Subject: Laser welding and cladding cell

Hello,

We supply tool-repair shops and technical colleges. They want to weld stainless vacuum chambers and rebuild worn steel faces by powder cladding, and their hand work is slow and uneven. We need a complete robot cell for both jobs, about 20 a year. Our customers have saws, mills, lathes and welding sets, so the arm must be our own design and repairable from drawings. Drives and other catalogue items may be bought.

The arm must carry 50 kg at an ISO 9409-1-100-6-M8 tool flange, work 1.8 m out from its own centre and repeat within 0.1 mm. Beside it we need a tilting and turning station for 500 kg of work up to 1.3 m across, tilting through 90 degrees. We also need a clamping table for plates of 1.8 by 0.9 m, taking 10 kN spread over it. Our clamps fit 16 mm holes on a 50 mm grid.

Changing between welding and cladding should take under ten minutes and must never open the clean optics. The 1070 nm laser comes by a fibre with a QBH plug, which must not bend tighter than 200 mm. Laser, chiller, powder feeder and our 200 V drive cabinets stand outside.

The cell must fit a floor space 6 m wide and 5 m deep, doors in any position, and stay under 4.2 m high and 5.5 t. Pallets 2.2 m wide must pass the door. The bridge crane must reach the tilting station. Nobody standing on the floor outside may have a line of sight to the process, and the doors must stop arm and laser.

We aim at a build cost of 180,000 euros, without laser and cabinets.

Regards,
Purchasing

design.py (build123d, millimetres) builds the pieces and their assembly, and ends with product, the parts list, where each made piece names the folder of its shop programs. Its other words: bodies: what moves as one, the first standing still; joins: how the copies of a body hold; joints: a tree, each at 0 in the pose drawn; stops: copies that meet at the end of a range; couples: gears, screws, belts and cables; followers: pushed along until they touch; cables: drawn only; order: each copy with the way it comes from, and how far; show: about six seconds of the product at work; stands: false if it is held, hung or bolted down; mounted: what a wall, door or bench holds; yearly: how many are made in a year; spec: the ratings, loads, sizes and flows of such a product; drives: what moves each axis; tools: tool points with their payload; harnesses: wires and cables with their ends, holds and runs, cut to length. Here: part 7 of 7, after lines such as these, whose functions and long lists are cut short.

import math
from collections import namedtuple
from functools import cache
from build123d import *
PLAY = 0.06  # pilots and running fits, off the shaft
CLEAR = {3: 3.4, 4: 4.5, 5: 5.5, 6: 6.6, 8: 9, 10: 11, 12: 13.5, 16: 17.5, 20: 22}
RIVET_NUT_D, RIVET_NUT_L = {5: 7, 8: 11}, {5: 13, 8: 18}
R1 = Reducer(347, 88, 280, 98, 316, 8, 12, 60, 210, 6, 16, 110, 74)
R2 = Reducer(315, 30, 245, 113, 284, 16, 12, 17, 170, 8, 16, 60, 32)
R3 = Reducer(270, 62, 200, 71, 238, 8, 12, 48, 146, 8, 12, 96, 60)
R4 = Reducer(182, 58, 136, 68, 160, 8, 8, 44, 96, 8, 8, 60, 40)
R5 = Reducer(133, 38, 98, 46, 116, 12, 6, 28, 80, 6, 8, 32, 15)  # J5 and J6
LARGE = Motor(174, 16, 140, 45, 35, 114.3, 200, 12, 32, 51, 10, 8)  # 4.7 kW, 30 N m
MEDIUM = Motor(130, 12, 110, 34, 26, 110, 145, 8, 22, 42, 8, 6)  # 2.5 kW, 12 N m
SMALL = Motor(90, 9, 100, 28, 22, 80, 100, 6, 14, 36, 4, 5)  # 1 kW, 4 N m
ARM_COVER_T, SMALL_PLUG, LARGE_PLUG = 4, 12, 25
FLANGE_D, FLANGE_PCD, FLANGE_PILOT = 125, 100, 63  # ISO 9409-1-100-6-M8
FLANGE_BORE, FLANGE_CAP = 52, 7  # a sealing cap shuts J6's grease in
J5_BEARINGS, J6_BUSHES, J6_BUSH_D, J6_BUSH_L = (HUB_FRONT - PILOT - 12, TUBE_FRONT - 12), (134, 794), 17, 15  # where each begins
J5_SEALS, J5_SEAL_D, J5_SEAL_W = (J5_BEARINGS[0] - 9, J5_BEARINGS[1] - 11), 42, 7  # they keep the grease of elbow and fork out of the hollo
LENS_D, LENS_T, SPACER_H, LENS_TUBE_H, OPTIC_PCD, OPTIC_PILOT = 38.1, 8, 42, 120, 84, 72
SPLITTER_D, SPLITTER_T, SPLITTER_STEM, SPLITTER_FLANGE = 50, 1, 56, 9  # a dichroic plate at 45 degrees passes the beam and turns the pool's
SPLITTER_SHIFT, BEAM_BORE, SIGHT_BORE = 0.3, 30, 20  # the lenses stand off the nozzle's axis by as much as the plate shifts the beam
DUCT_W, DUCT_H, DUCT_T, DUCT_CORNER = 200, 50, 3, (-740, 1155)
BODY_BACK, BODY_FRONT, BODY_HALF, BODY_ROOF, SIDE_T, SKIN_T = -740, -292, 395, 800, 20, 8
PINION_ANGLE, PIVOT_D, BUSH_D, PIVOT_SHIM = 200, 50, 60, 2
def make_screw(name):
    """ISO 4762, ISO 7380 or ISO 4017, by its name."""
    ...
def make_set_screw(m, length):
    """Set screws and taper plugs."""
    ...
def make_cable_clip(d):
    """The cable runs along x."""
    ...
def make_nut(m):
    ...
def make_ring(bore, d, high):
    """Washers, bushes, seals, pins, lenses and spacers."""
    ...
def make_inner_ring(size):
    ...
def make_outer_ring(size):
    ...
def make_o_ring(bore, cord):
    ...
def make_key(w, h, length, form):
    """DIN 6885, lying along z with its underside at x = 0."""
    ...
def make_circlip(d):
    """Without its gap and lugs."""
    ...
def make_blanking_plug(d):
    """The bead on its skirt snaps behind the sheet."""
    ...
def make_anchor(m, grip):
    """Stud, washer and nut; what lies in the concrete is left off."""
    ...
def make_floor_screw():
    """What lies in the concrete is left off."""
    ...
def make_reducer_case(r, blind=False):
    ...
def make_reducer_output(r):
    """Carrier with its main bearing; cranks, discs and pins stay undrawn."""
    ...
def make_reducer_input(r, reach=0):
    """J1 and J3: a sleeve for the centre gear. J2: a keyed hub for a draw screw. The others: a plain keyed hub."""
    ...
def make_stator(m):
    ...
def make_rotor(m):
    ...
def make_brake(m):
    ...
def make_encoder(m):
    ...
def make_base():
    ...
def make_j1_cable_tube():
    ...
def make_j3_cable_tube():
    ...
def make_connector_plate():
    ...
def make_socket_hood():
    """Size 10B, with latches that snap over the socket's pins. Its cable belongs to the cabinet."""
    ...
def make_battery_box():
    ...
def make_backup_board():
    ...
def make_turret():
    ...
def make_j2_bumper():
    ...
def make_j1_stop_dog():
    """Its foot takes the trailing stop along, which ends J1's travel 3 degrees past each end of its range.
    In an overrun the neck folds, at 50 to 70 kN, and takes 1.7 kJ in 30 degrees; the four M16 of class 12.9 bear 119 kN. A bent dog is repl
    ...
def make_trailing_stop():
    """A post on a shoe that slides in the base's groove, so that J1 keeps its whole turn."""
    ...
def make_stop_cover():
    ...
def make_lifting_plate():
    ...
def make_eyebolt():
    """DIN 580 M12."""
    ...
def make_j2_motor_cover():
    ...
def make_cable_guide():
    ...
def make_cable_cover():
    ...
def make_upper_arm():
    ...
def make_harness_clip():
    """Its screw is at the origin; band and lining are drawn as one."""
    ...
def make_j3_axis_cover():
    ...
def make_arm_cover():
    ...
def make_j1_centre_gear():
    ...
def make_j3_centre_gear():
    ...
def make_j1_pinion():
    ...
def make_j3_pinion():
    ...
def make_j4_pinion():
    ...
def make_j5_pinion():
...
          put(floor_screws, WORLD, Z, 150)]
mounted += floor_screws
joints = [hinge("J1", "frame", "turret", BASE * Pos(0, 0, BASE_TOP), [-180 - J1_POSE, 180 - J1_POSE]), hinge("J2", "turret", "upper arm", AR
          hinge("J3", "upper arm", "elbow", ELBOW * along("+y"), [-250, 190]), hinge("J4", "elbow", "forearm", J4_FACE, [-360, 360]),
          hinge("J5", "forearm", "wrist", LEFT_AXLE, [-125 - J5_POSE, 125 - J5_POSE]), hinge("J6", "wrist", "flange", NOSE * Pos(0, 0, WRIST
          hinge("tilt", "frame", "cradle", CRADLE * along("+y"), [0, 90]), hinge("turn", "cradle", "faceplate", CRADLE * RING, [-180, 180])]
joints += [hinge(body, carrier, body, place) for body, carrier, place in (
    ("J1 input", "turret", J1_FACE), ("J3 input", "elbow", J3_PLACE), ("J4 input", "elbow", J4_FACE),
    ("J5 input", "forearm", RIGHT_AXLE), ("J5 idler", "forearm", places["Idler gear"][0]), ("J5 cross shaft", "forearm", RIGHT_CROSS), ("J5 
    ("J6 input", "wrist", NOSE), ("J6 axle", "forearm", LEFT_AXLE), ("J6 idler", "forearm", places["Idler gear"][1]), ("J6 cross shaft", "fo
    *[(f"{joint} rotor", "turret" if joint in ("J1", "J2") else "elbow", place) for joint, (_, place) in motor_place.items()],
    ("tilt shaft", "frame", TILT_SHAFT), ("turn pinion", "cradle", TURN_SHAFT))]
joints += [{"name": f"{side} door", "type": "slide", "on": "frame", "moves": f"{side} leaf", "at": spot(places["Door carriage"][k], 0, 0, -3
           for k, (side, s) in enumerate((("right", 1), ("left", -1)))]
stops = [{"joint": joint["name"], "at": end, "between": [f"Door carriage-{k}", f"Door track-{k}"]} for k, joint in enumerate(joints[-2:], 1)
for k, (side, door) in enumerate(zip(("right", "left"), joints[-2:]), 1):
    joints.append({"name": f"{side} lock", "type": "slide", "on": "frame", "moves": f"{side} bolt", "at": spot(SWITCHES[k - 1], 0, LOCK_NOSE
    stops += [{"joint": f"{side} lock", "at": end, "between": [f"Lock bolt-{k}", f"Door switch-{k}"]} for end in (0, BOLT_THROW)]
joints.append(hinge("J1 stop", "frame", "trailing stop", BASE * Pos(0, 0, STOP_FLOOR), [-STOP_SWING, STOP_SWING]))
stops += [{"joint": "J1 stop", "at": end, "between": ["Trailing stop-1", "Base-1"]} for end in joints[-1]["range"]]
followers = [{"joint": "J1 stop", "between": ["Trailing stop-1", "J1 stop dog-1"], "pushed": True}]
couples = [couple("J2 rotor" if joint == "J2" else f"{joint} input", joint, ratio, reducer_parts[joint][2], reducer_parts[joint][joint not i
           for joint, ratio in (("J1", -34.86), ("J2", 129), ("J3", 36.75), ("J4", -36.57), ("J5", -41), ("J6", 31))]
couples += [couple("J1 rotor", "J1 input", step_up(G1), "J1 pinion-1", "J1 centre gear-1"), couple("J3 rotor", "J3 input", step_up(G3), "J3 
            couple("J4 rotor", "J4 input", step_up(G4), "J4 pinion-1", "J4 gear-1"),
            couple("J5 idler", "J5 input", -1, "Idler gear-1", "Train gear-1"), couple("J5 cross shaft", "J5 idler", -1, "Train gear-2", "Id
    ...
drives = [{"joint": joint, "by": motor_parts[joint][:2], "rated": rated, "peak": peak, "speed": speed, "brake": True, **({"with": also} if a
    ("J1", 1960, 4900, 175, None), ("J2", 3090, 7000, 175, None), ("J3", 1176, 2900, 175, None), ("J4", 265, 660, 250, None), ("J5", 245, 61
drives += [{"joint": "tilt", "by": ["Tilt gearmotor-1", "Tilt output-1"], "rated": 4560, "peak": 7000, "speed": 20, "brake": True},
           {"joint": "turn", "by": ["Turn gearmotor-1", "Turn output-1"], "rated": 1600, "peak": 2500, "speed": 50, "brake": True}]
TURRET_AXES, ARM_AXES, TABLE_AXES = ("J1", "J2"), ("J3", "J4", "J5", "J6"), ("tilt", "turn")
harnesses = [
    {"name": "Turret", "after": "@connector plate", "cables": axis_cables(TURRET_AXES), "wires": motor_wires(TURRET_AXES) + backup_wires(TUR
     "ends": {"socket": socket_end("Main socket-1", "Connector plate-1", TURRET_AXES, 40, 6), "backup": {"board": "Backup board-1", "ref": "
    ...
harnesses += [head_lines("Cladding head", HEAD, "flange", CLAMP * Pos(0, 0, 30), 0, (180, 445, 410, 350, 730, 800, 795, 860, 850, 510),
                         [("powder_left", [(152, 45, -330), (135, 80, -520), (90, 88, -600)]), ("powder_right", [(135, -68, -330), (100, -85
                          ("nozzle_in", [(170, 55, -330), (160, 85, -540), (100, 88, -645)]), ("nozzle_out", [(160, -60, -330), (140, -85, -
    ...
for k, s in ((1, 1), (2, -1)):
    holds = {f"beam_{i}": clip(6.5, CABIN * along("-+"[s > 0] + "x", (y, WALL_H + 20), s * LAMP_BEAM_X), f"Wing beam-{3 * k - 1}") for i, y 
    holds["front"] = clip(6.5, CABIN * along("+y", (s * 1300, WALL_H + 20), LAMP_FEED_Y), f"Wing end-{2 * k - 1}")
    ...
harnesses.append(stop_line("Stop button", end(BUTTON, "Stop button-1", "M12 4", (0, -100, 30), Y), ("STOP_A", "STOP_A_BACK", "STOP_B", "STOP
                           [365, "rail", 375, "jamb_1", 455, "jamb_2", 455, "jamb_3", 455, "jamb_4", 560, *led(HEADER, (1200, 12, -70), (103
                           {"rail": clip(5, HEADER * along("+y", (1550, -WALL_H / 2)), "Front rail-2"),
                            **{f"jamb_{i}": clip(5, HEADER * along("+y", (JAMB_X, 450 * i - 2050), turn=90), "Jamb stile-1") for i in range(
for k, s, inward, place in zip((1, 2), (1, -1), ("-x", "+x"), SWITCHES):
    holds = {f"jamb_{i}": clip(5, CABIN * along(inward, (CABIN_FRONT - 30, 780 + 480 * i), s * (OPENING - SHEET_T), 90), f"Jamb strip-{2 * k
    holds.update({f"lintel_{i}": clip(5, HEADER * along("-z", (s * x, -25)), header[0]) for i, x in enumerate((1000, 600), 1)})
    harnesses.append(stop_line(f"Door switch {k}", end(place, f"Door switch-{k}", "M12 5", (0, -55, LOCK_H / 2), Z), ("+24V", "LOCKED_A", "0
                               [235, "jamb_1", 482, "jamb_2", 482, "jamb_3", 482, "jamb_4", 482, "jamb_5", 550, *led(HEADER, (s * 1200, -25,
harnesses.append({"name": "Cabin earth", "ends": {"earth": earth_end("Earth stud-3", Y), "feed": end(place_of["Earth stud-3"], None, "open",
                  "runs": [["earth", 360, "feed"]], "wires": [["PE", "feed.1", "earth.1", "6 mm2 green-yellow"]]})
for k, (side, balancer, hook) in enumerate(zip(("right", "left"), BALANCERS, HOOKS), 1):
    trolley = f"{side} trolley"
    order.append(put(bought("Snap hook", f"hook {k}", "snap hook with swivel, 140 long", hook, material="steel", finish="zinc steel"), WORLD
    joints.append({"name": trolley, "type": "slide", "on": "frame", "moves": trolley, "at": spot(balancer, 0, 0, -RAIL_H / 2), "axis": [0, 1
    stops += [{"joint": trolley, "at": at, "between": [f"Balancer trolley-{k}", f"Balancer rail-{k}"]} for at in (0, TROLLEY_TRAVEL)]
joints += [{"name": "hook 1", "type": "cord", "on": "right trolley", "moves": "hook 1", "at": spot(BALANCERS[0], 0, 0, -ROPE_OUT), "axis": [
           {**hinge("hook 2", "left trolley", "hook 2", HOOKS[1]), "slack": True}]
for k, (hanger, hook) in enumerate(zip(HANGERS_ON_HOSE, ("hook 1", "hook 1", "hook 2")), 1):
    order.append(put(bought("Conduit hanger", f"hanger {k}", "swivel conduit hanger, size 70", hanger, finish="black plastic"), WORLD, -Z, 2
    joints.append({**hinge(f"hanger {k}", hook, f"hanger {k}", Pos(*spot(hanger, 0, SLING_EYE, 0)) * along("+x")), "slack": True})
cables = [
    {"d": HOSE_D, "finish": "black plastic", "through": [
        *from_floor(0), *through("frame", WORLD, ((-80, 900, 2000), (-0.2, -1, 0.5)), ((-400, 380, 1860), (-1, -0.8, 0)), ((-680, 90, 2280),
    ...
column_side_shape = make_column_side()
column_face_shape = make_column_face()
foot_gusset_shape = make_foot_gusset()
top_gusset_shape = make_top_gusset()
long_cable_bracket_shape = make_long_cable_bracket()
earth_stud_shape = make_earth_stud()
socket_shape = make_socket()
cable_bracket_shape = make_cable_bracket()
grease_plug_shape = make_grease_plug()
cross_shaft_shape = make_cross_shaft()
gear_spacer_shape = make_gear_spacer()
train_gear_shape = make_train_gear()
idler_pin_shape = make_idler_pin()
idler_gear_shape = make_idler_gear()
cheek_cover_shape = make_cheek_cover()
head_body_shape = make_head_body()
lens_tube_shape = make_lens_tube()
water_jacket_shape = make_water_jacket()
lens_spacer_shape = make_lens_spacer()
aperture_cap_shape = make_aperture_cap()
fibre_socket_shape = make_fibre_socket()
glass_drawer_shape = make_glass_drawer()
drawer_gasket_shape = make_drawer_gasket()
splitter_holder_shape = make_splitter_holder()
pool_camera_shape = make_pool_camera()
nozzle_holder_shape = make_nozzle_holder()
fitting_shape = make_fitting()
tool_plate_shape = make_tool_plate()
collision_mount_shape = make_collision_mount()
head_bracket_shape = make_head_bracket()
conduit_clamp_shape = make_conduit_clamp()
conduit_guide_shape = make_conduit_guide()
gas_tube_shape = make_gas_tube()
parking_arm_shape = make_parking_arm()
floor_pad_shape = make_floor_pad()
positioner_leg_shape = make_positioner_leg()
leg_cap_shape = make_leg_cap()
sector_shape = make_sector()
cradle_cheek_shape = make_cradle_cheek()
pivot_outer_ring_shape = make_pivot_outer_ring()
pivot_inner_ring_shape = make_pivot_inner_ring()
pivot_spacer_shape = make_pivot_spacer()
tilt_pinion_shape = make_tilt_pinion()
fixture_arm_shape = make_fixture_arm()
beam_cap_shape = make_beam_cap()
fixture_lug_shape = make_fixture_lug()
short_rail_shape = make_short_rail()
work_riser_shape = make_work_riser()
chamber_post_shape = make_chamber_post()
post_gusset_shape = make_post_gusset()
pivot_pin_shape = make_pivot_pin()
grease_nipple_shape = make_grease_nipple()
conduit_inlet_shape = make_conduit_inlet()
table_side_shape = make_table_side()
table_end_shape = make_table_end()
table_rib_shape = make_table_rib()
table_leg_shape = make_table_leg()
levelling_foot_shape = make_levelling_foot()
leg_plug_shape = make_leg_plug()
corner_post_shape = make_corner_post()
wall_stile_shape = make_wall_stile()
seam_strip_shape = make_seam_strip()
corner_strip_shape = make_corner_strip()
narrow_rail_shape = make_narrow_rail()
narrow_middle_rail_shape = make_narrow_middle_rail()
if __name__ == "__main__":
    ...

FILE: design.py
    narrow_panel_shape = make_narrow_panel()
    wide_rail_shape = make_wide_rail()
    wide_middle_rail_shape = make_wide_middle_rail()
    wide_panel_shape = make_wide_panel()
    entry_rail_shape = make_entry_rail()
    jamb_stile_shape = make_jamb_stile()
    front_rail_shape = make_front_rail()
    front_panel_shape = make_front_panel()
    rafter_shape = make_rafter()
    roof_lug_shape = make_roof_lug()
    wide_roof_panel_shape = make_wide_roof_panel()
    narrow_roof_panel_shape = make_narrow_roof_panel()
    wing_end_shape = make_wing_end()
    wing_beam_shape = make_wing_beam()
    wing_strut_shape = make_wing_strut()
    wing_panel_shape = make_wing_panel()
    lamp_shape = make_lamp()
    balancer_rail_shape = make_balancer_rail()
    balancer_trolley_shape = make_balancer_trolley()
    balancer_shape = make_balancer()
    door_guide_shape = make_door_guide()
    threshold_shape = make_threshold()
    floor_screw_shape = make_floor_screw()
    jamb_strip_shape = make_jamb_strip()
    head_strip_shape = make_head_strip()
    tail_stile_shape = make_tail_stile()
    kick_rail_shape = make_kick_rail()
    leaf_rail_shape = make_leaf_rail()
    kick_mullion_shape = make_kick_mullion()
    leaf_kick_panel_shape = make_leaf_kick_panel()
    kick_end_panel_shape = make_kick_end_panel()
    middle_mullion_shape = make_middle_mullion()
    leaf_sign_panel_shape = make_leaf_sign_panel()
    middle_end_panel_shape = make_middle_end_panel()
    leaf_panel_shape = make_leaf_panel()
    top_mullion_shape = make_top_mullion()
    leaf_top_panel_shape = make_leaf_top_panel()
    top_end_panel_shape = make_top_end_panel()
    tail_strip_shape = make_tail_strip()
    door_sweep_shape = make_door_sweep()
    lock_strike_shape = make_lock_strike()
    door_track_shape = make_door_track()
    door_carriage_shape = make_door_carriage()
    lap_strip_shape = make_lap_strip()
    door_switch_shape = make_door_switch()
    lock_bolt_shape = make_lock_bolt()
    escape_knob_shape = make_escape_knob()
    lock_rail_shape = make_lock_rail()
    door_handle_shape = make_door_handle()
    snap_hook_shape = make_snap_hook()
    conduit_hanger_shape = make_conduit_hanger()

    assembly = Compound(children=[
        places["Pedestal foot"][0] * make_pedestal_foot(),  # Pedestal foot-1
        *[place * column_side_shape for place in places["Column side"]],  # Column side
        *[place * column_face_shape for place in places["Column face"]],  # Column face
        places["Pedestal top"][0] * make_pedestal_top(),  # Pedestal top-1
        *[place * foot_gusset_shape for place in places["Foot gusset"]],  # Foot gusset
        *[place * top_gusset_shape for place in places["Top gusset"]],  # Top gusset
        *[place * make_anchor(20, 20) for place in places["Anchor bolt M20 for 20"]],  # Anchor bolt M20 for 20
        places["Turret"][0] * make_turret(),  # Turret-1
        places["Lip seal 70"][0] * make_ring(70, 85, 8),  # Lip seal 70-1
        places["J1 reducer case"][0] * make_reducer_case(R1),  # J1 reducer case-1
        places["J1 reducer output"][0] * make_reducer_output(R1),  # J1 reducer output-1
        places["J1 reducer input"][0] * make_reducer_input(R1, REDUCERS["J1"][3]),  # J1 reducer input-1
        places["J1 centre gear"][0] * make_j1_centre_gear(),  # J1 centre gear-1
        *[place * make_screw("ISO4762 M6x25") for place in places["Cap screw M6x25"]],  # Cap screw M6x25
        *[place * make_screw("ISO4762 M12x80") for place in places["Cap screw M12x80"]],  # Cap screw M12x80
        places["Base"][0] * make_base(),  # Base-1
        places["Trailing stop"][0] * make_trailing_stop(),  # Trailing stop-1
        places["Stop cover"][0] * make_stop_cover(),  # Stop cover-1
        *[place * make_screw("ISO4762 M10x30") for place in places["Cap screw M10x30"]],  # Cap screw M10x30
        *[place * make_set_screw(16, 16) for place in places["Taper plug M16x16"]],  # Taper plug M16x16
        *[place * make_screw("ISO4762 M16x65") for place in places["Cap screw M16x65"]],  # Cap screw M16x65
        *[place * make_set_screw(8, 8) for place in places["Taper plug M8x8"]],  # Taper plug M8x8
        places["J1 cable tube"][0] * make_j1_cable_tube(),  # J1 cable tube-1
        places["O ring 67"][0] * make_o_ring(66.8, 2),  # O ring 67-1
        *[place * make_screw("ISO4762 M5x16") for place in places["Cap screw M5x16"]],  # Cap screw M5x16
        *[place * long_cable_bracket_shape for place in places["Long cable bracket"]],  # Long cable bracket
        *[place * make_screw("ISO4762 M6x12") for place in places["Cap screw M6x12"]],  # Cap screw M6x12
        places["Connector plate"][0] * make_connector_plate(),  # Connector plate-1
        *[place * earth_stud_shape for place in places["Earth stud"]],  # Earth stud
        *[place * make_ring(3, 4.2, 10) for place in places["Standoff"]],  # Standoff
        places["Main socket"][0] * socket_shape,  # Main socket-1
        *[place * socket_shape for place in places["Socket"]],  # Socket
        places["Socket hood"][0] * make_socket_hood(),  # Socket hood-1
        places["Battery box"][0] * make_battery_box(),  # Battery box-1
        *[place * make_screw("ISO4762 M4x8") for place in places["Cap screw M4x8"]],  # Cap screw M4x8
        places["Backup board"][0] * make_backup_board(),  # Backup board-1
        *[place * make_screw("ISO4762 M3x6") for place in places["Cap screw M3x6"]],  # Cap screw M3x6
        *[place * make_ring(21, 37, 3) for place in places["Washer M20"]],  # Washer M20
        *[place * make_screw("ISO4017 M20x160") for place in places["Bolt M20x160"]],  # Bolt M20x160
        *[place * make_nut(20) for place in places["Nut M20"]],  # Nut M20
        *[place * make_stator(LARGE) for place in places["Large motor stator"]],  # Large motor stator
        *[place * make_rotor(LARGE) for place in places["Large motor rotor"]],  # Large motor rotor
        *[place * make_brake(LARGE) for place in places["Large motor brake"]],  # Large motor brake
        *[place * make_encoder(LARGE) for place in places["Large motor encoder"]],  # Large motor encoder
        places["J1 pinion"][0] * make_j1_pinion(),  # J1 pinion-1
        places["Shaft washer 32"][0] * make_ring(CLEAR[8], 42, 3),  # Shaft washer 32-1
        *[place * make_screw("ISO4762 M8x20") for place in places["Cap screw M8x20"]],  # Cap screw M8x20
        *[place * make_o_ring(114.3, 1.5) for place in places["O ring 114"]],  # O ring 114
        *[place * make_screw("ISO4762 M12x30") for place in places["Cap screw M12x30"]],  # Cap screw M12x30
        *[place * cable_bracket_shape for place in places["Cable bracket"]],  # Cable bracket
        *[place * grease_plug_shape for place in places["Grease plug"]],  # Grease plug
        places["J1 stop dog"][0] * make_j1_stop_dog(),  # J1 stop dog-1
        *[place * make_screw("ISO4762 M12x40") for place in places["Cap screw M12x40"]],  # Cap screw M12x40
        places["J2 bumper"][0] * make_j2_bumper(),  # J2 bumper-1
        places["J2 reducer case"][0] * make_reducer_case(R2),  # J2 reducer case-1
        places["J2 reducer output"][0] * make_reducer_output(R2),  # J2 reducer output-1
        places["J2 reducer input"][0] * make_reducer_input(R2, REDUCERS["J2"][3]),  # J2 reducer input-1
        *[place * make_screw("ISO4762 M12x35") for place in places["Cap screw M12x35"]],  # Cap screw M12x35
        *[place * make_screw("ISO4762 M8x40") for place in places["Cap screw M8x40"]],  # Cap screw M8x40
        places["Upper arm"][0] * make_upper_arm(),  # Upper arm-1
        *[place * make_screw("ISO4762 M16x55") for place in places["Cap screw M16x55"]],  # Cap screw M16x55
        places["Wrist fork"][0] * make_wrist_fork(),  # Wrist fork-1
        places["Knuckle"][0] * make_knuckle(),  # Knuckle-1
        places["Trunnion"][0] * make_trunnion(),  # Trunnion-1
        places["J6 housing"][0] * make_j6_housing(),  # J6 housing-1
        places["J5 shaft"][0] * make_j5_shaft(),  # J5 shaft-1
        places["J6 shaft"][0] * make_j6_shaft(),  # J6 shaft-1
        places["J5 input shaft"][0] * make_j5_input_shaft(),  # J5 input shaft-1
        *[place * cross_shaft_shape for place in places["Cross shaft"]],  # Cross shaft
        *[place * make_inner_ring("6002") for place in places["Bearing 6002 inner ring"]],  # Bearing 6002 inner ring
        *[place * make_outer_ring("6002") for place in places["Bearing 6002 outer ring"]],  # Bearing 6002 outer ring
        *[place * gear_spacer_shape for place in places["Gear spacer"]],  # Gear spacer
        *[place * make_key(5, 5, 20, "A") for place in places["Key 5x5x20"]],  # Key 5x5x20
        *[place * make_key(5, 5, 14, "B") for place in places["Key 5x5x14"]],  # Key 5x5x14
        places["J6 input shaft"][0] * make_j6_input_shaft(),  # J6 input shaft-1
        *[place * make_ring(15 + PLAY / 2, J6_BUSH_D, J6_BUSH_L) for place in places["Wrapped bush"]],  # Wrapped bush
        *[place * make_mitre_gear(20, 15) for place in places["Mitre gear 20 bore 15"]],  # Mitre gear 20 bore 15
        *[place * make_screw("ISO7380 M4x8") for place in places["Button screw M4x8"]],  # Button screw M4x8
        places["Mitre gear 32 bore 15"][0] * make_mitre_gear(32, 15),  # Mitre gear 32 bore 15-1
        places["Bearing 6809 inner ring"][0] * make_inner_ring("6809"),  # Bearing 6809 inner ring-1
        places["Bearing 6809 outer ring"][0] * make_outer_ring("6809"),  # Bearing 6809 outer ring-1
        places["J5 reducer case"][0] * make_reducer_case(R5, True),  # J5 reducer case-1
        places["J5 reducer output"][0] * make_reducer_output(R5),  # J5 reducer output-1
        places["J5 reducer input"][0] * make_reducer_input(R5),  # J5 reducer input-1
        *[place * make_screw("ISO4762 M8x50") for place in places["Cap screw M8x50"]],  # Cap screw M8x50
        *[place * make_screw("ISO4762 M6x20") for place in places["Cap screw M6x20"]],  # Cap screw M6x20
        *[place * make_screw("ISO4762 M5x12") for place in places["Cap screw M5x12"]],  # Cap screw M5x12
        *[place * train_gear_shape for place in places["Train gear"]],  # Train gear
        *[place * idler_pin_shape for place in places["Idler pin"]],  # Idler pin
        *[place * idler_gear_shape for place in places["Idler gear"]],  # Idler gear
        *[place * cheek_cover_shape for place in places["Cheek cover"]],  # Cheek cover
        *[place * make_screw("ISO7380 M5x12") for place in places["Button screw M5x12"]],  # Button screw M5x12
        places["J6 reducer case"][0] * make_reducer_case(R5),  # J6 reducer case-1
        places["J6 reducer output"][0] * make_reducer_output(R5),  # J6 reducer output-1
        places["J6 reducer input"][0] * make_reducer_input(R5),  # J6 reducer input-1
        *[place * make_screw("ISO4762 M6x40") for place in places["Cap screw M6x40"]],  # Cap screw M6x40
        places["Tool flange"][0] * make_tool_flange(),  # Tool flange-1
        places["Sealing cap"][0] * make_ring(0, FLANGE_BORE, FLANGE_CAP),  # Sealing cap-1
        places["Elbow housing"][0] * make_elbow_housing(),  # Elbow housing-1
        places["Forearm hub"][0] * make_forearm_hub(),  # Forearm hub-1
        places["Forearm"][0] * make_forearm(),  # Forearm-1
        places["J4 shaft"][0] * make_j4_shaft(),  # J4 shaft-1
        *[place * make_circlip(25) for place in places["Circlip 25"]],  # Circlip 25
        *[place * make_inner_ring("6005") for place in places["Bearing 6005 inner ring"]],  # Bearing 6005 inner ring
        *[place * make_outer_ring("6005") for place in places["Bearing 6005 outer ring"]],  # Bearing 6005 outer ring
        places["Long gear spacer"][0] * make_long_gear_spacer(),  # Long gear spacer-1
        places["Key 5x5x16"][0] * make_key(5, 5, 16, "A"),  # Key 5x5x16-1
        places["Gearbox nose"][0] * make_gearbox_nose(),  # Gearbox nose-1
        places["J4 reducer case"][0] * make_reducer_case(R4),  # J4 reducer case-1
        places["J4 reducer output"][0] * make_reducer_output(R4),  # J4 reducer output-1
        places["J4 reducer input"][0] * make_reducer_input(R4),  # J4 reducer input-1
        *[place * make_screw("ISO4762 M8x60") for place in places["Cap screw M8x60"]],  # Cap screw M8x60

        *[place * make_screw("ISO4762 M8x30") for place in places["Cap screw M8x30"]],  # Cap screw M8x30
        places["Mitre gear 32 bore 25"][0] * make_mitre_gear(32, 25),  # Mitre gear 32 bore 25-1
        *[place * make_ring(0, 8, 20) for place in places["Dowel"]],  # Dowel
        *[place * make_key(5, 5, 10, "B") for place in places["Key 5x5x10"]],  # Key 5x5x10
        places["J4 gear"][0] * make_j4_gear(),  # J4 gear-1
        places["J5 gear"][0] * make_j5_gear(),  # J5 gear-1
        places["Circlip 15"][0] * make_circlip(15),  # Circlip 15-1
        places["Key 5x5x12"][0] * make_key(5, 5, 12, "B"),  # Key 5x5x12-1
        places["J6 gear"][0] * make_j6_gear(),  # J6 gear-1
        places["Shaft shim"][0] * make_ring(15, 21, 1),  # Shaft shim-1
        places["Lip seal 56"][0] * make_ring(56, 72, 8),  # Lip seal 56-1
        *[place * make_ring(25, J5_SEAL_D, J5_SEAL_W) for place in places["Lip seal 25"]],  # Lip seal 25
        places["J3 reducer case"][0] * make_reducer_case(R3),  # J3 reducer case-1
        places["J3 reducer output"][0] * make_reducer_output(R3),  # J3 reducer output-1
        places["J3 reducer input"][0] * make_reducer_input(R3, REDUCERS["J3"][3]),  # J3 reducer input-1
        places["J3 centre gear"][0] * make_j3_centre_gear(),  # J3 centre gear-1
        *[place * make_screw("ISO4762 M12x70") for place in places["Cap screw M12x70"]],  # Cap screw M12x70
        places["Medium motor stator"][0] * make_stator(MEDIUM),  # Medium motor stator-1
        places["Medium motor rotor"][0] * make_rotor(MEDIUM),  # Medium motor rotor-1
        places["Medium motor brake"][0] * make_brake(MEDIUM),  # Medium motor brake-1
        places["Medium motor encoder"][0] * make_encoder(MEDIUM),  # Medium motor encoder-1
        places["J3 pinion"][0] * make_j3_pinion(),  # J3 pinion-1
        places["Shaft washer 22"][0] * make_ring(CLEAR[6], 32, 3),  # Shaft washer 22-1
        places["O ring 110"][0] * make_o_ring(110, 1.5),  # O ring 110-1
        *[place * make_screw("ISO4762 M8x25") for place in places["Cap screw M8x25"]],  # Cap screw M8x25
        *[place * make_screw("ISO4762 M10x50") for place in places["Cap screw M10x50"]],  # Cap screw M10x50
        *[place * make_stator(SMALL) for place in places["Small motor stator"]],  # Small motor stator
        *[place * make_rotor(SMALL) for place in places["Small motor rotor"]],  # Small motor rotor
        *[place * make_brake(SMALL) for place in places["Small motor brake"]],  # Small motor brake
        *[place * make_encoder(SMALL) for place in places["Small motor encoder"]],  # Small motor encoder
        places["J4 pinion"][0] * make_j4_pinion(),  # J4 pinion-1
        *[place * make_ring(CLEAR[5], 24, 3) for place in places["Shaft washer 14"]],  # Shaft washer 14
        places["Cap screw M5x50"][0] * make_screw("ISO4762 M5x50"),  # Cap screw M5x50-1
        *[place * make_o_ring(80, 1.5) for place in places["O ring 80"]],  # O ring 80
        places["J5 pinion"][0] * make_j5_pinion(),  # J5 pinion-1
        places["Cap screw M5x40"][0] * make_screw("ISO4762 M5x40"),  # Cap screw M5x40-1
        places["J6 pinion"][0] * make_j6_pinion(),  # J6 pinion-1
        *[place * make_screw("ISO4762 M5x25") for place in places["Cap screw M5x25"]],  # Cap screw M5x25
        places["Hose bracket"][0] * make_hose_bracket(),  # Hose bracket-1
        *[place * make_screw("ISO4762 M8x16") for place in places["Cap screw M8x16"]],  # Cap screw M8x16
        places["J3 cable tube"][0] * make_j3_cable_tube(),  # J3 cable tube-1
        *[place * make_o_ring(52.8, 2) for place in places["O ring 53"]],  # O ring 53
        places["Cable guide"][0] * make_cable_guide(),  # Cable guide-1
        *[place * make_screw("ISO4762 M6x10") for place in places["Cap screw M6x10"]],  # Cap screw M6x10
        places["Lifting plate"][0] * make_lifting_plate(),  # Lifting plate-1
        places["Eyebolt"][0] * make_eyebolt(),  # Eyebolt-1
        *[place * make_screw("ISO4762 M12x45") for place in places["Cap screw M12x45"]],  # Cap screw M12x45
        places["J3 motor cover"][0] * make_j3_motor_cover(),  # J3 motor cover-1
        places["Service plate"][0] * make_service_plate(),  # Service plate-1
        *[place * make_nut(5) for place in places["Nut M5"]],  # Nut M5
        places["Blanking plug 25"][0] * make_blanking_plug(LARGE_PLUG),  # Blanking plug 25-1
        *[place * make_blanking_plug(SMALL_PLUG) for place in places["Blanking plug 12"]],  # Blanking plug 12
        places["Harness clip"][0] * make_harness_clip(),  # Harness clip-1
        places["J2 motor cover"][0] * make_j2_motor_cover(),  # J2 motor cover-1
        places["Cable cover"][0] * make_cable_cover(),  # Cable cover-1
        places["Arm cover"][0] * make_arm_cover(),  # Arm cover-1
        places["J3 axis cover"][0] * make_j3_axis_cover(),  # J3 axis cover-1
        places["Wrist motor cover"][0] * make_wrist_motor_cover(),  # Wrist motor cover-1
        places["Nozzle tip"][0] * make_nozzle_tip(),  # Nozzle tip-1
        places["O ring 31"][0] * make_o_ring(30.8, 2),  # O ring 31-1
        places["O ring 27"][0] * make_o_ring(26.8, 2),  # O ring 27-1
        *[place * head_body_shape for place in places["Head body"]],  # Head body
        *[place * lens_tube_shape for place in places["Lens tube"]],  # Lens tube
        *[place * make_o_ring(58.8, 2) for place in places["O ring 59"]],  # O ring 59
        *[place * water_jacket_shape for place in places["Water jacket"]],  # Water jacket
        *[place * make_ring(0, LENS_D, LENS_T) for place in places["Lens"]],  # Lens
        *[place * lens_spacer_shape for place in places["Lens spacer"]],  # Lens spacer
        *[place * make_o_ring(34, 2) for place in places["O ring 34"]],  # O ring 34
        *[place * aperture_cap_shape for place in places["Aperture cap"]],  # Aperture cap
        *[place * make_screw("ISO4762 M4x16") for place in places["Cap screw M4x16"]],  # Cap screw M4x16
        *[place * fibre_socket_shape for place in places["Fibre socket"]],  # Fibre socket
        *[place * glass_drawer_shape for place in places["Glass drawer"]],  # Glass drawer
        *[place * drawer_gasket_shape for place in places["Drawer gasket"]],  # Drawer gasket
        *[place * make_ring(0, 37, 3) for place in places["Cover glass"]],  # Cover glass
        *[place * make_o_ring(33, 2) for place in places["O ring 33"]],  # O ring 33
        *[place * make_o_ring(SPLITTER_STEM + 1, 2) for place in places["O ring 57"]],  # O ring 57
        *[place * splitter_holder_shape for place in places["Splitter holder"]],  # Splitter holder
        *[place * make_ring(0, SPLITTER_D, SPLITTER_T) for place in places["Beam splitter"]],  # Beam splitter
        *[place * make_o_ring(SIGHT_BORE + 1, 2) for place in places["O ring 21"]],  # O ring 21
        *[place * pool_camera_shape for place in places["Pool camera"]],  # Pool camera
        *[place * nozzle_holder_shape for place in places["Nozzle holder"]],  # Nozzle holder
        *[place * fitting_shape for place in places["Fitting"]],  # Fitting
        *[place * tool_plate_shape for place in places["Tool plate"]],  # Tool plate
        *[place * collision_mount_shape for place in places["Collision mount"]],  # Collision mount
        *[place * head_bracket_shape for place in places["Head bracket"]],  # Head bracket
        places["Focus shim"][0] * make_focus_shim(),  # Focus shim-1
        places["Nozzle core"][0] * make_nozzle_core(),  # Nozzle core-1
        places["Nozzle shell"][0] * make_nozzle_shell(),  # Nozzle shell-1
        *[place * make_screw("ISO4762 M4x45") for place in places["Cap screw M4x45"]],  # Cap screw M4x45
        *[place * make_set_screw(5, 16) for place in places["Set screw M5x16"]],  # Set screw M5x16
        *[place * make_set_screw(4, 10) for place in places["Set screw M4x10"]],  # Set screw M4x10
        places["Hose stay"][0] * make_hose_stay(),  # Hose stay-1
        *[place * conduit_clamp_shape for place in places["Conduit clamp"]],  # Conduit clamp
        *[place * conduit_guide_shape for place in places["Conduit guide"]],  # Conduit guide
        places["Forearm stay"][0] * make_forearm_stay(),  # Forearm stay-1
        places["Cross jet"][0] * make_cross_jet(),  # Cross jet-1
        places["Jet lip"][0] * make_jet_lip(),  # Jet lip-1
        *[place * make_screw("ISO4762 M4x40") for place in places["Cap screw M4x40"]],  # Cap screw M4x40
        *[place * gas_tube_shape for place in places["Gas tube"]],  # Gas tube
        *[place * make_set_screw(5, 6) for place in places["Set screw M5x6"]],  # Set screw M5x6
        places["Short hose stay"][0] * make_short_hose_stay(),  # Short hose stay-1
        *[place * parking_arm_shape for place in places["Parking arm"]],  # Parking arm
        *[place * make_ring(0, 10, 32) for place in places["Parking pin"]],  # Parking pin
        places["Tool changer"][0] * make_tool_changer(),  # Tool changer-1
        *[place * make_screw("ISO4762 M8x35") for place in places["Cap screw M8x35"]],  # Cap screw M8x35
        *[place * floor_pad_shape for place in places["Floor pad"]],  # Floor pad
        *[place * positioner_leg_shape for place in places["Positioner leg"]],  # Positioner leg
        *[place * leg_cap_shape for place in places["Leg cap"]],  # Leg cap
        places["Drive side"][0] * make_drive_side(),  # Drive side-1
        places["Positioner side"][0] * make_positioner_side(),  # Positioner side-1
        places["Positioner back"][0] * make_positioner_back(),  # Positioner back-1

        places["Positioner front"][0] * make_positioner_front(),  # Positioner front-1
        places["Cradle deck"][0] * make_cradle_deck(),  # Cradle deck-1
        *[place * sector_shape for place in places["Sector"]],  # Sector
        *[place * cradle_cheek_shape for place in places["Cradle cheek"]],  # Cradle cheek
        *[place * make_screw("ISO4762 M16x45") for place in places["Cap screw M16x45"]],  # Cap screw M16x45
        *[place * make_ring(0, 12, 40) for place in places["Sector dowel"]],  # Sector dowel
        *[place * pivot_outer_ring_shape for place in places["Pivot outer ring"]],  # Pivot outer ring
        *[place * pivot_inner_ring_shape for place in places["Pivot inner ring"]],  # Pivot inner ring
        *[place * pivot_spacer_shape for place in places["Pivot spacer"]],  # Pivot spacer
        places["Slewing inner ring"][0] * make_slewing_inner_ring(),  # Slewing inner ring-1
        places["Slewing gear ring"][0] * make_slewing_gear_ring(),  # Slewing gear ring-1
        *[place * make_screw("ISO4762 M12x50") for place in places["Cap screw M12x50"]],  # Cap screw M12x50
        places["Turn gearmotor"][0] * make_turn_gearmotor(),  # Turn gearmotor-1
        places["Turn output"][0] * make_turn_output(),  # Turn output-1
        places["Turn pinion"][0] * make_turn_pinion(),  # Turn pinion-1
        places["Shaft washer 42"][0] * make_ring(CLEAR[8], 54, 3),  # Shaft washer 42-1
        places["Tilt shaft"][0] * make_tilt_shaft(),  # Tilt shaft-1
        *[place * tilt_pinion_shape for place in places["Tilt pinion"]],  # Tilt pinion
        places["Fixture beam"][0] * make_fixture_beam(),  # Fixture beam-1
        *[place * fixture_arm_shape for place in places["Fixture arm"]],  # Fixture arm
        *[place * beam_cap_shape for place in places["Beam cap"]],  # Beam cap
        *[place * fixture_lug_shape for place in places["Fixture lug"]],  # Fixture lug
        places["Long rail"][0] * make_long_rail(),  # Long rail-1
        *[place * short_rail_shape for place in places["Short rail"]],  # Short rail
        places["Fixture deck"][0] * make_fixture_deck(),  # Fixture deck-1
        *[place * work_riser_shape for place in places["Work riser"]],  # Work riser
        places["Chamber floor"][0] * make_chamber_floor(),  # Chamber floor-1
        places["Chamber side"][0] * make_chamber_side(),  # Chamber side-1
        places["Chamber port side"][0] * make_chamber_port_side(),  # Chamber port side-1
        places["Chamber face"][0] * make_chamber_face(),  # Chamber face-1
        places["Chamber back"][0] * make_chamber_back(),  # Chamber back-1
        places["Port 150"][0] * make_port(150, 70, True),  # Port 150-1
        places["Port 50"][0] * make_port(50, 50),  # Port 50-1
        places["Port 220"][0] * make_port(220, 190),  # Port 220-1
        places["Chamber flange"][0] * make_chamber_flange(),  # Chamber flange-1
        *[place * chamber_post_shape for place in places["Chamber post"]],  # Chamber post
        *[place * post_gusset_shape for place in places["Post gusset"]],  # Post gusset
        places["Post strap"][0] * make_post_strap(),  # Post strap-1
        places["Chamber lid"][0] * make_chamber_lid(),  # Chamber lid-1
        places["Grommet"][0] * make_grommet(),  # Grommet-1
        *[place * make_inner_ring("6010") for place in places["Bearing 6010 inner ring"]],  # Bearing 6010 inner ring
        *[place * make_outer_ring("6010") for place in places["Bearing 6010 outer ring"]],  # Bearing 6010 outer ring
        *[place * make_key(14, 9, 80, "A") for place in places["Key 14x9x80"]],  # Key 14x9x80
        places["Key 14x9x125"][0] * make_key(14, 9, 125, "A"),  # Key 14x9x125-1
        *[place * make_set_screw(8, 16) for place in places["Set screw M8x16"]],  # Set screw M8x16
        places["Tilt gearmotor"][0] * make_tilt_gearmotor(),  # Tilt gearmotor-1
        places["Tilt output"][0] * make_tilt_output(),  # Tilt output-1
        *[place * make_screw("ISO4762 M4x12") for place in places["Cap screw M4x12"]],  # Cap screw M4x12
        *[place * make_ring(PIVOT_D + 0.2, 76, PIVOT_SHIM) for place in places["Pivot shim"]],  # Pivot shim
        *[place * pivot_pin_shape for place in places["Pivot pin"]],  # Pivot pin
        *[place * grease_nipple_shape for place in places["Grease nipple"]],  # Grease nipple
        places["Positioner roof"][0] * make_positioner_roof(),  # Positioner roof-1
        *[place * make_screw("ISO7380 M6x20") for place in places["Button screw M6x20"]],  # Button screw M6x20
        places["Faceplate"][0] * make_faceplate(),  # Faceplate-1
        places["Work plate"][0] * make_work_plate(),  # Work plate-1
        places["Outlet duct"][0] * make_outlet_duct(),  # Outlet duct-1
        places["Floor duct"][0] * make_floor_duct(),  # Floor duct-1
        places["Branch duct"][0] * make_branch_duct(),  # Branch duct-1
        *[place * make_ring(9, 20, DUCT_H - DUCT_T) for place in places["Duct sleeve"]],  # Duct sleeve
        places["Hose mast"][0] * make_hose_mast(),  # Hose mast-1
        places["Mast arm"][0] * make_mast_arm(),  # Mast arm-1
        *[place * make_anchor(16, 20) for place in places["Anchor bolt M16 for 20"]],  # Anchor bolt M16 for 20
        *[place * make_anchor(8, 50) for place in places["Anchor bolt M8 for 50"]],  # Anchor bolt M8 for 50
        *[place * make_ring(5, RIVET_NUT_D[5], RIVET_NUT_L[5]) for place in places["Rivet nut M5"]],  # Rivet nut M5
        *[place * conduit_inlet_shape for place in places["Conduit inlet"]],  # Conduit inlet
        *[place * make_screw("ISO7380 M5x16") for place in places["Button screw M5x16"]],  # Button screw M5x16
        places["Table top"][0] * make_table_top(),  # Table top-1
        *[place * table_side_shape for place in places["Table side"]],  # Table side
        *[place * table_end_shape for place in places["Table end"]],  # Table end
        *[place * table_rib_shape for place in places["Table rib"]],  # Table rib
        *[place * table_leg_shape for place in places["Table leg"]],  # Table leg
        *[place * levelling_foot_shape for place in places["Levelling foot"]],  # Levelling foot
        *[place * leg_plug_shape for place in places["Leg plug"]],  # Leg plug
        *[place * make_anchor(12, 10) for place in places["Anchor bolt M12 for 10"]],  # Anchor bolt M12 for 10
        *[place * corner_post_shape for place in places["Corner post"]],  # Corner post
        *[place * wall_stile_shape for place in places["Wall stile"]],  # Wall stile
        *[place * seam_strip_shape for place in places["Seam strip"]],  # Seam strip
        *[place * corner_strip_shape for place in places["Corner strip"]],  # Corner strip
        *[place * narrow_rail_shape for place in places["Narrow rail"]],  # Narrow rail
        *[place * narrow_middle_rail_shape for place in places["Narrow middle rail"]],  # Narrow middle rail
        *[place * narrow_panel_shape for place in places["Narrow panel"]],  # Narrow panel
        *[place * wide_rail_shape for place in places["Wide rail"]],  # Wide rail
        *[place * wide_middle_rail_shape for place in places["Wide middle rail"]],  # Wide middle rail
        *[place * wide_panel_shape for place in places["Wide panel"]],  # Wide panel
        *[place * make_nut(8) for place in places["Nut M8"]],  # Nut M8
        *[place * make_anchor(8, 3) for place in places["Anchor bolt M8 for 3"]],  # Anchor bolt M8 for 3
        *[place * entry_rail_shape for place in places["Entry rail"]],  # Entry rail
        places["Entry panel"][0] * make_entry_panel(),  # Entry panel-1
        *[place * jamb_stile_shape for place in places["Jamb stile"]],  # Jamb stile
        *[place * front_rail_shape for place in places["Front rail"]],  # Front rail
        *[place * front_panel_shape for place in places["Front panel"]],  # Front panel
        places["Roof beam"][0] * make_roof_beam(),  # Roof beam-1
        places["Rear roof beam"][0] * make_rear_roof_beam(),  # Rear roof beam-1
        *[place * rafter_shape for place in places["Rafter"]],  # Rafter
        *[place * roof_lug_shape for place in places["Roof lug"]],  # Roof lug
        *[place * make_ring(8, RIVET_NUT_D[8], RIVET_NUT_L[8]) for place in places["Rivet nut M8"]],  # Rivet nut M8
        *[place * wide_roof_panel_shape for place in places["Wide roof panel"]],  # Wide roof panel
        places["Vent roof panel"][0] * make_vent_roof_panel(),  # Vent roof panel-1
        *[place * narrow_roof_panel_shape for place in places["Narrow roof panel"]],  # Narrow roof panel
        places["Vent collar"][0] * make_vent_collar(),  # Vent collar-1
        places["Roof girder"][0] * make_roof_girder(),  # Roof girder-1
        *[place * wing_end_shape for place in places["Wing end"]],  # Wing end
        *[place * wing_beam_shape for place in places["Wing beam"]],  # Wing beam
        *[place * wing_strut_shape for place in places["Wing strut"]],  # Wing strut
        *[place * wing_panel_shape for place in places["Wing panel"]],  # Wing panel
        places["Door header"][0] * make_door_header(),  # Door header-1
        *[place * make_screw("ISO4762 M12x25") for place in places["Cap screw M12x25"]],  # Cap screw M12x25
        *[place * make_nut(12) for place in places["Nut M12"]],  # Nut M12
        *[place * lamp_shape for place in places["Lamp"]],  # Lamp
        *[place * balancer_rail_shape for place in places["Balancer rail"]],  # Balancer rail
        *[place * balancer_trolley_shape for place in places["Balancer trolley"]],  # Balancer trolley
        *[place * balancer_shape for place in places["Balancer"]],  # Balancer
        *[place * door_guide_shape for place in places["Door guide"]],  # Door guide
        *[place * threshold_shape for place in places["Threshold"]],  # Threshold
        *[place * make_anchor(8, 4) for place in places["Anchor bolt M8 for 4"]],  # Anchor bolt M8 for 4
        *[place * floor_screw_shape for place in places["Floor screw"]],  # Floor screw
        *[place * jamb_strip_shape for place in places["Jamb strip"]],  # Jamb strip
        *[place * head_strip_shape for place in places["Head strip"]],  # Head strip
        places["Leaf stile"][0] * make_leaf_stile(),  # Leaf stile-1
        *[place * tail_stile_shape for place in places["Tail stile"]],  # Tail stile
        *[place * kick_rail_shape for place in places["Kick rail"]],  # Kick rail
        *[place * leaf_rail_shape for place in places["Leaf rail"]],  # Leaf rail
        *[place * kick_mullion_shape for place in places["Kick mullion"]],  # Kick mullion

        *[place * leaf_kick_panel_shape for place in places["Leaf kick panel"]],  # Leaf kick panel
        *[place * kick_end_panel_shape for place in places["Kick end panel"]],  # Kick end panel
        *[place * middle_mullion_shape for place in places["Middle mullion"]],  # Middle mullion
        *[place * leaf_sign_panel_shape for place in places["Leaf sign panel"]],  # Leaf sign panel
        *[place * middle_end_panel_shape for place in places["Middle end panel"]],  # Middle end panel
        *[place * leaf_panel_shape for place in places["Leaf panel"]],  # Leaf panel
        *[place * top_mullion_shape for place in places["Top mullion"]],  # Top mullion
        *[place * leaf_top_panel_shape for place in places["Leaf top panel"]],  # Leaf top panel
        *[place * top_end_panel_shape for place in places["Top end panel"]],  # Top end panel
        *[place * tail_strip_shape for place in places["Tail strip"]],  # Tail strip
        *[place * door_sweep_shape for place in places["Door sweep"]],  # Door sweep
        *[place * lock_strike_shape for place in places["Lock strike"]],  # Lock strike
        *[place * door_track_shape for place in places["Door track"]],  # Door track
        *[place * door_carriage_shape for place in places["Door carriage"]],  # Door carriage
        places["Meeting stile"][0] * make_meeting_stile(),  # Meeting stile-1
        *[place * lap_strip_shape for place in places["Lap strip"]],  # Lap strip
        places["Stop button"][0] * make_stop_button(),  # Stop button-1
        *[place * door_switch_shape for place in places["Door switch"]],  # Door switch
        *[place * lock_bolt_shape for place in places["Lock bolt"]],  # Lock bolt
        *[place * escape_knob_shape for place in places["Escape knob"]],  # Escape knob
        *[place * lock_rail_shape for place in places["Lock rail"]],  # Lock rail
        *[place * door_handle_shape for place in places["Door handle"]],  # Door handle
        *[place * make_screw("ISO4762 M5x45") for place in places["Cap screw M5x45"]],  # Cap screw M5x45
        *[place * make_cable_clip(6.5) for place in places["Cable clip 6"]],  # Cable clip 6
        *[place * make_cable_clip(5) for place in places["Cable clip 5"]],  # Cable clip 5
        *[place * snap_hook_shape for place in places["Snap hook"]],  # Snap hook
        *[place * conduit_hanger_shape for place in places["Conduit hanger"]],  # Conduit hanger
    ])


# ======== At work
def move(seconds, *angles, **positioner):
    return {"move": {**dict(zip(TURRET_AXES + ARM_AXES, angles)), **positioner}, "seconds": seconds}


show = [{"move": {"right trolley": 700, "hook 1": 380, "hanger 2": -55}, "seconds": 0.7},  # the parked conduit is run back, off the table
        move(0.4, 5, 6.9, -7.9, 0, 1, 5),  # down to the plate
        move(0.7, 13.9, -2.8, 6.6, 0, -3.8, 13.9),  # first track
        move(0.2, 15.1, 1, 1.1, 0, -2.1, 15.1),
        move(0.7, 6.4, 10.6, -13.8, 0, 3.2, 6.4),  # second track
        move(0.5, 17.9, -3.4, -10.3, 0, 13.7, 17.9),  # lift off
        move(0.7, 66, -12, -8, 40, 0, -30),  # clear of the positioner, which now turns its work to the next seam
        move(1, 95.5, 7.4, 14.1, 16.3, -11.2, 13.3, turn=50, tilt=10),  # down to the table, the head leaning 15 degrees
        move(0.8, 106.2, 0.1, 26.4, 20.8, -17.9, 19.4, turn=90, tilt=20),
        move(0.8, 119.4, -4.5, 33.8, 25.6, -23.2, 27.7, turn=130, tilt=30),  # end of the track across the table's middle
        move(1, 90, -15, -5, -30, -20, 60, turn=180, tilt=45)]

product = {
    "name": "Laser welding and cladding robot cell", "yearly": 20,
    "pieces": pieces, "bodies": bodies, "joins": joins, "joints": joints, "stops": stops, "followers": followers, "couples": couples, "drives": drives, "order": order, "harnesses": harnesses, "cables": cables,
    "tools": [{"on": "Tool flange-1", "at": spot(HEAD, 0, 0, 0), "payload_kg": 50}, {"on": "Work plate-1", "at": spot(WORK, 0, 0, RISER_H + SKIN_T), "payload_kg": 500}],
    "stands": False, "mounted": mounted,  # anchored to the floor
    "show": show,
    "spec": {"grams": 4600000,  # an estimate: the arm's 560 kg, and pedestal, heads, positioner, table and cabin by their sizes
             "volts": 200, "watts": 2500, "mates": [["Tool flange-1", f"PCD {FLANGE_PCD}"]],  # the drives' mean draw, without laser and chiller
             "loads": [{"on": "Table top-1", "newtons": 10000, "way": [0, 0, -1]}, {"on": "Faceplate-1", "newtons": 5000, "way": [0, 0, -1]}]},
}
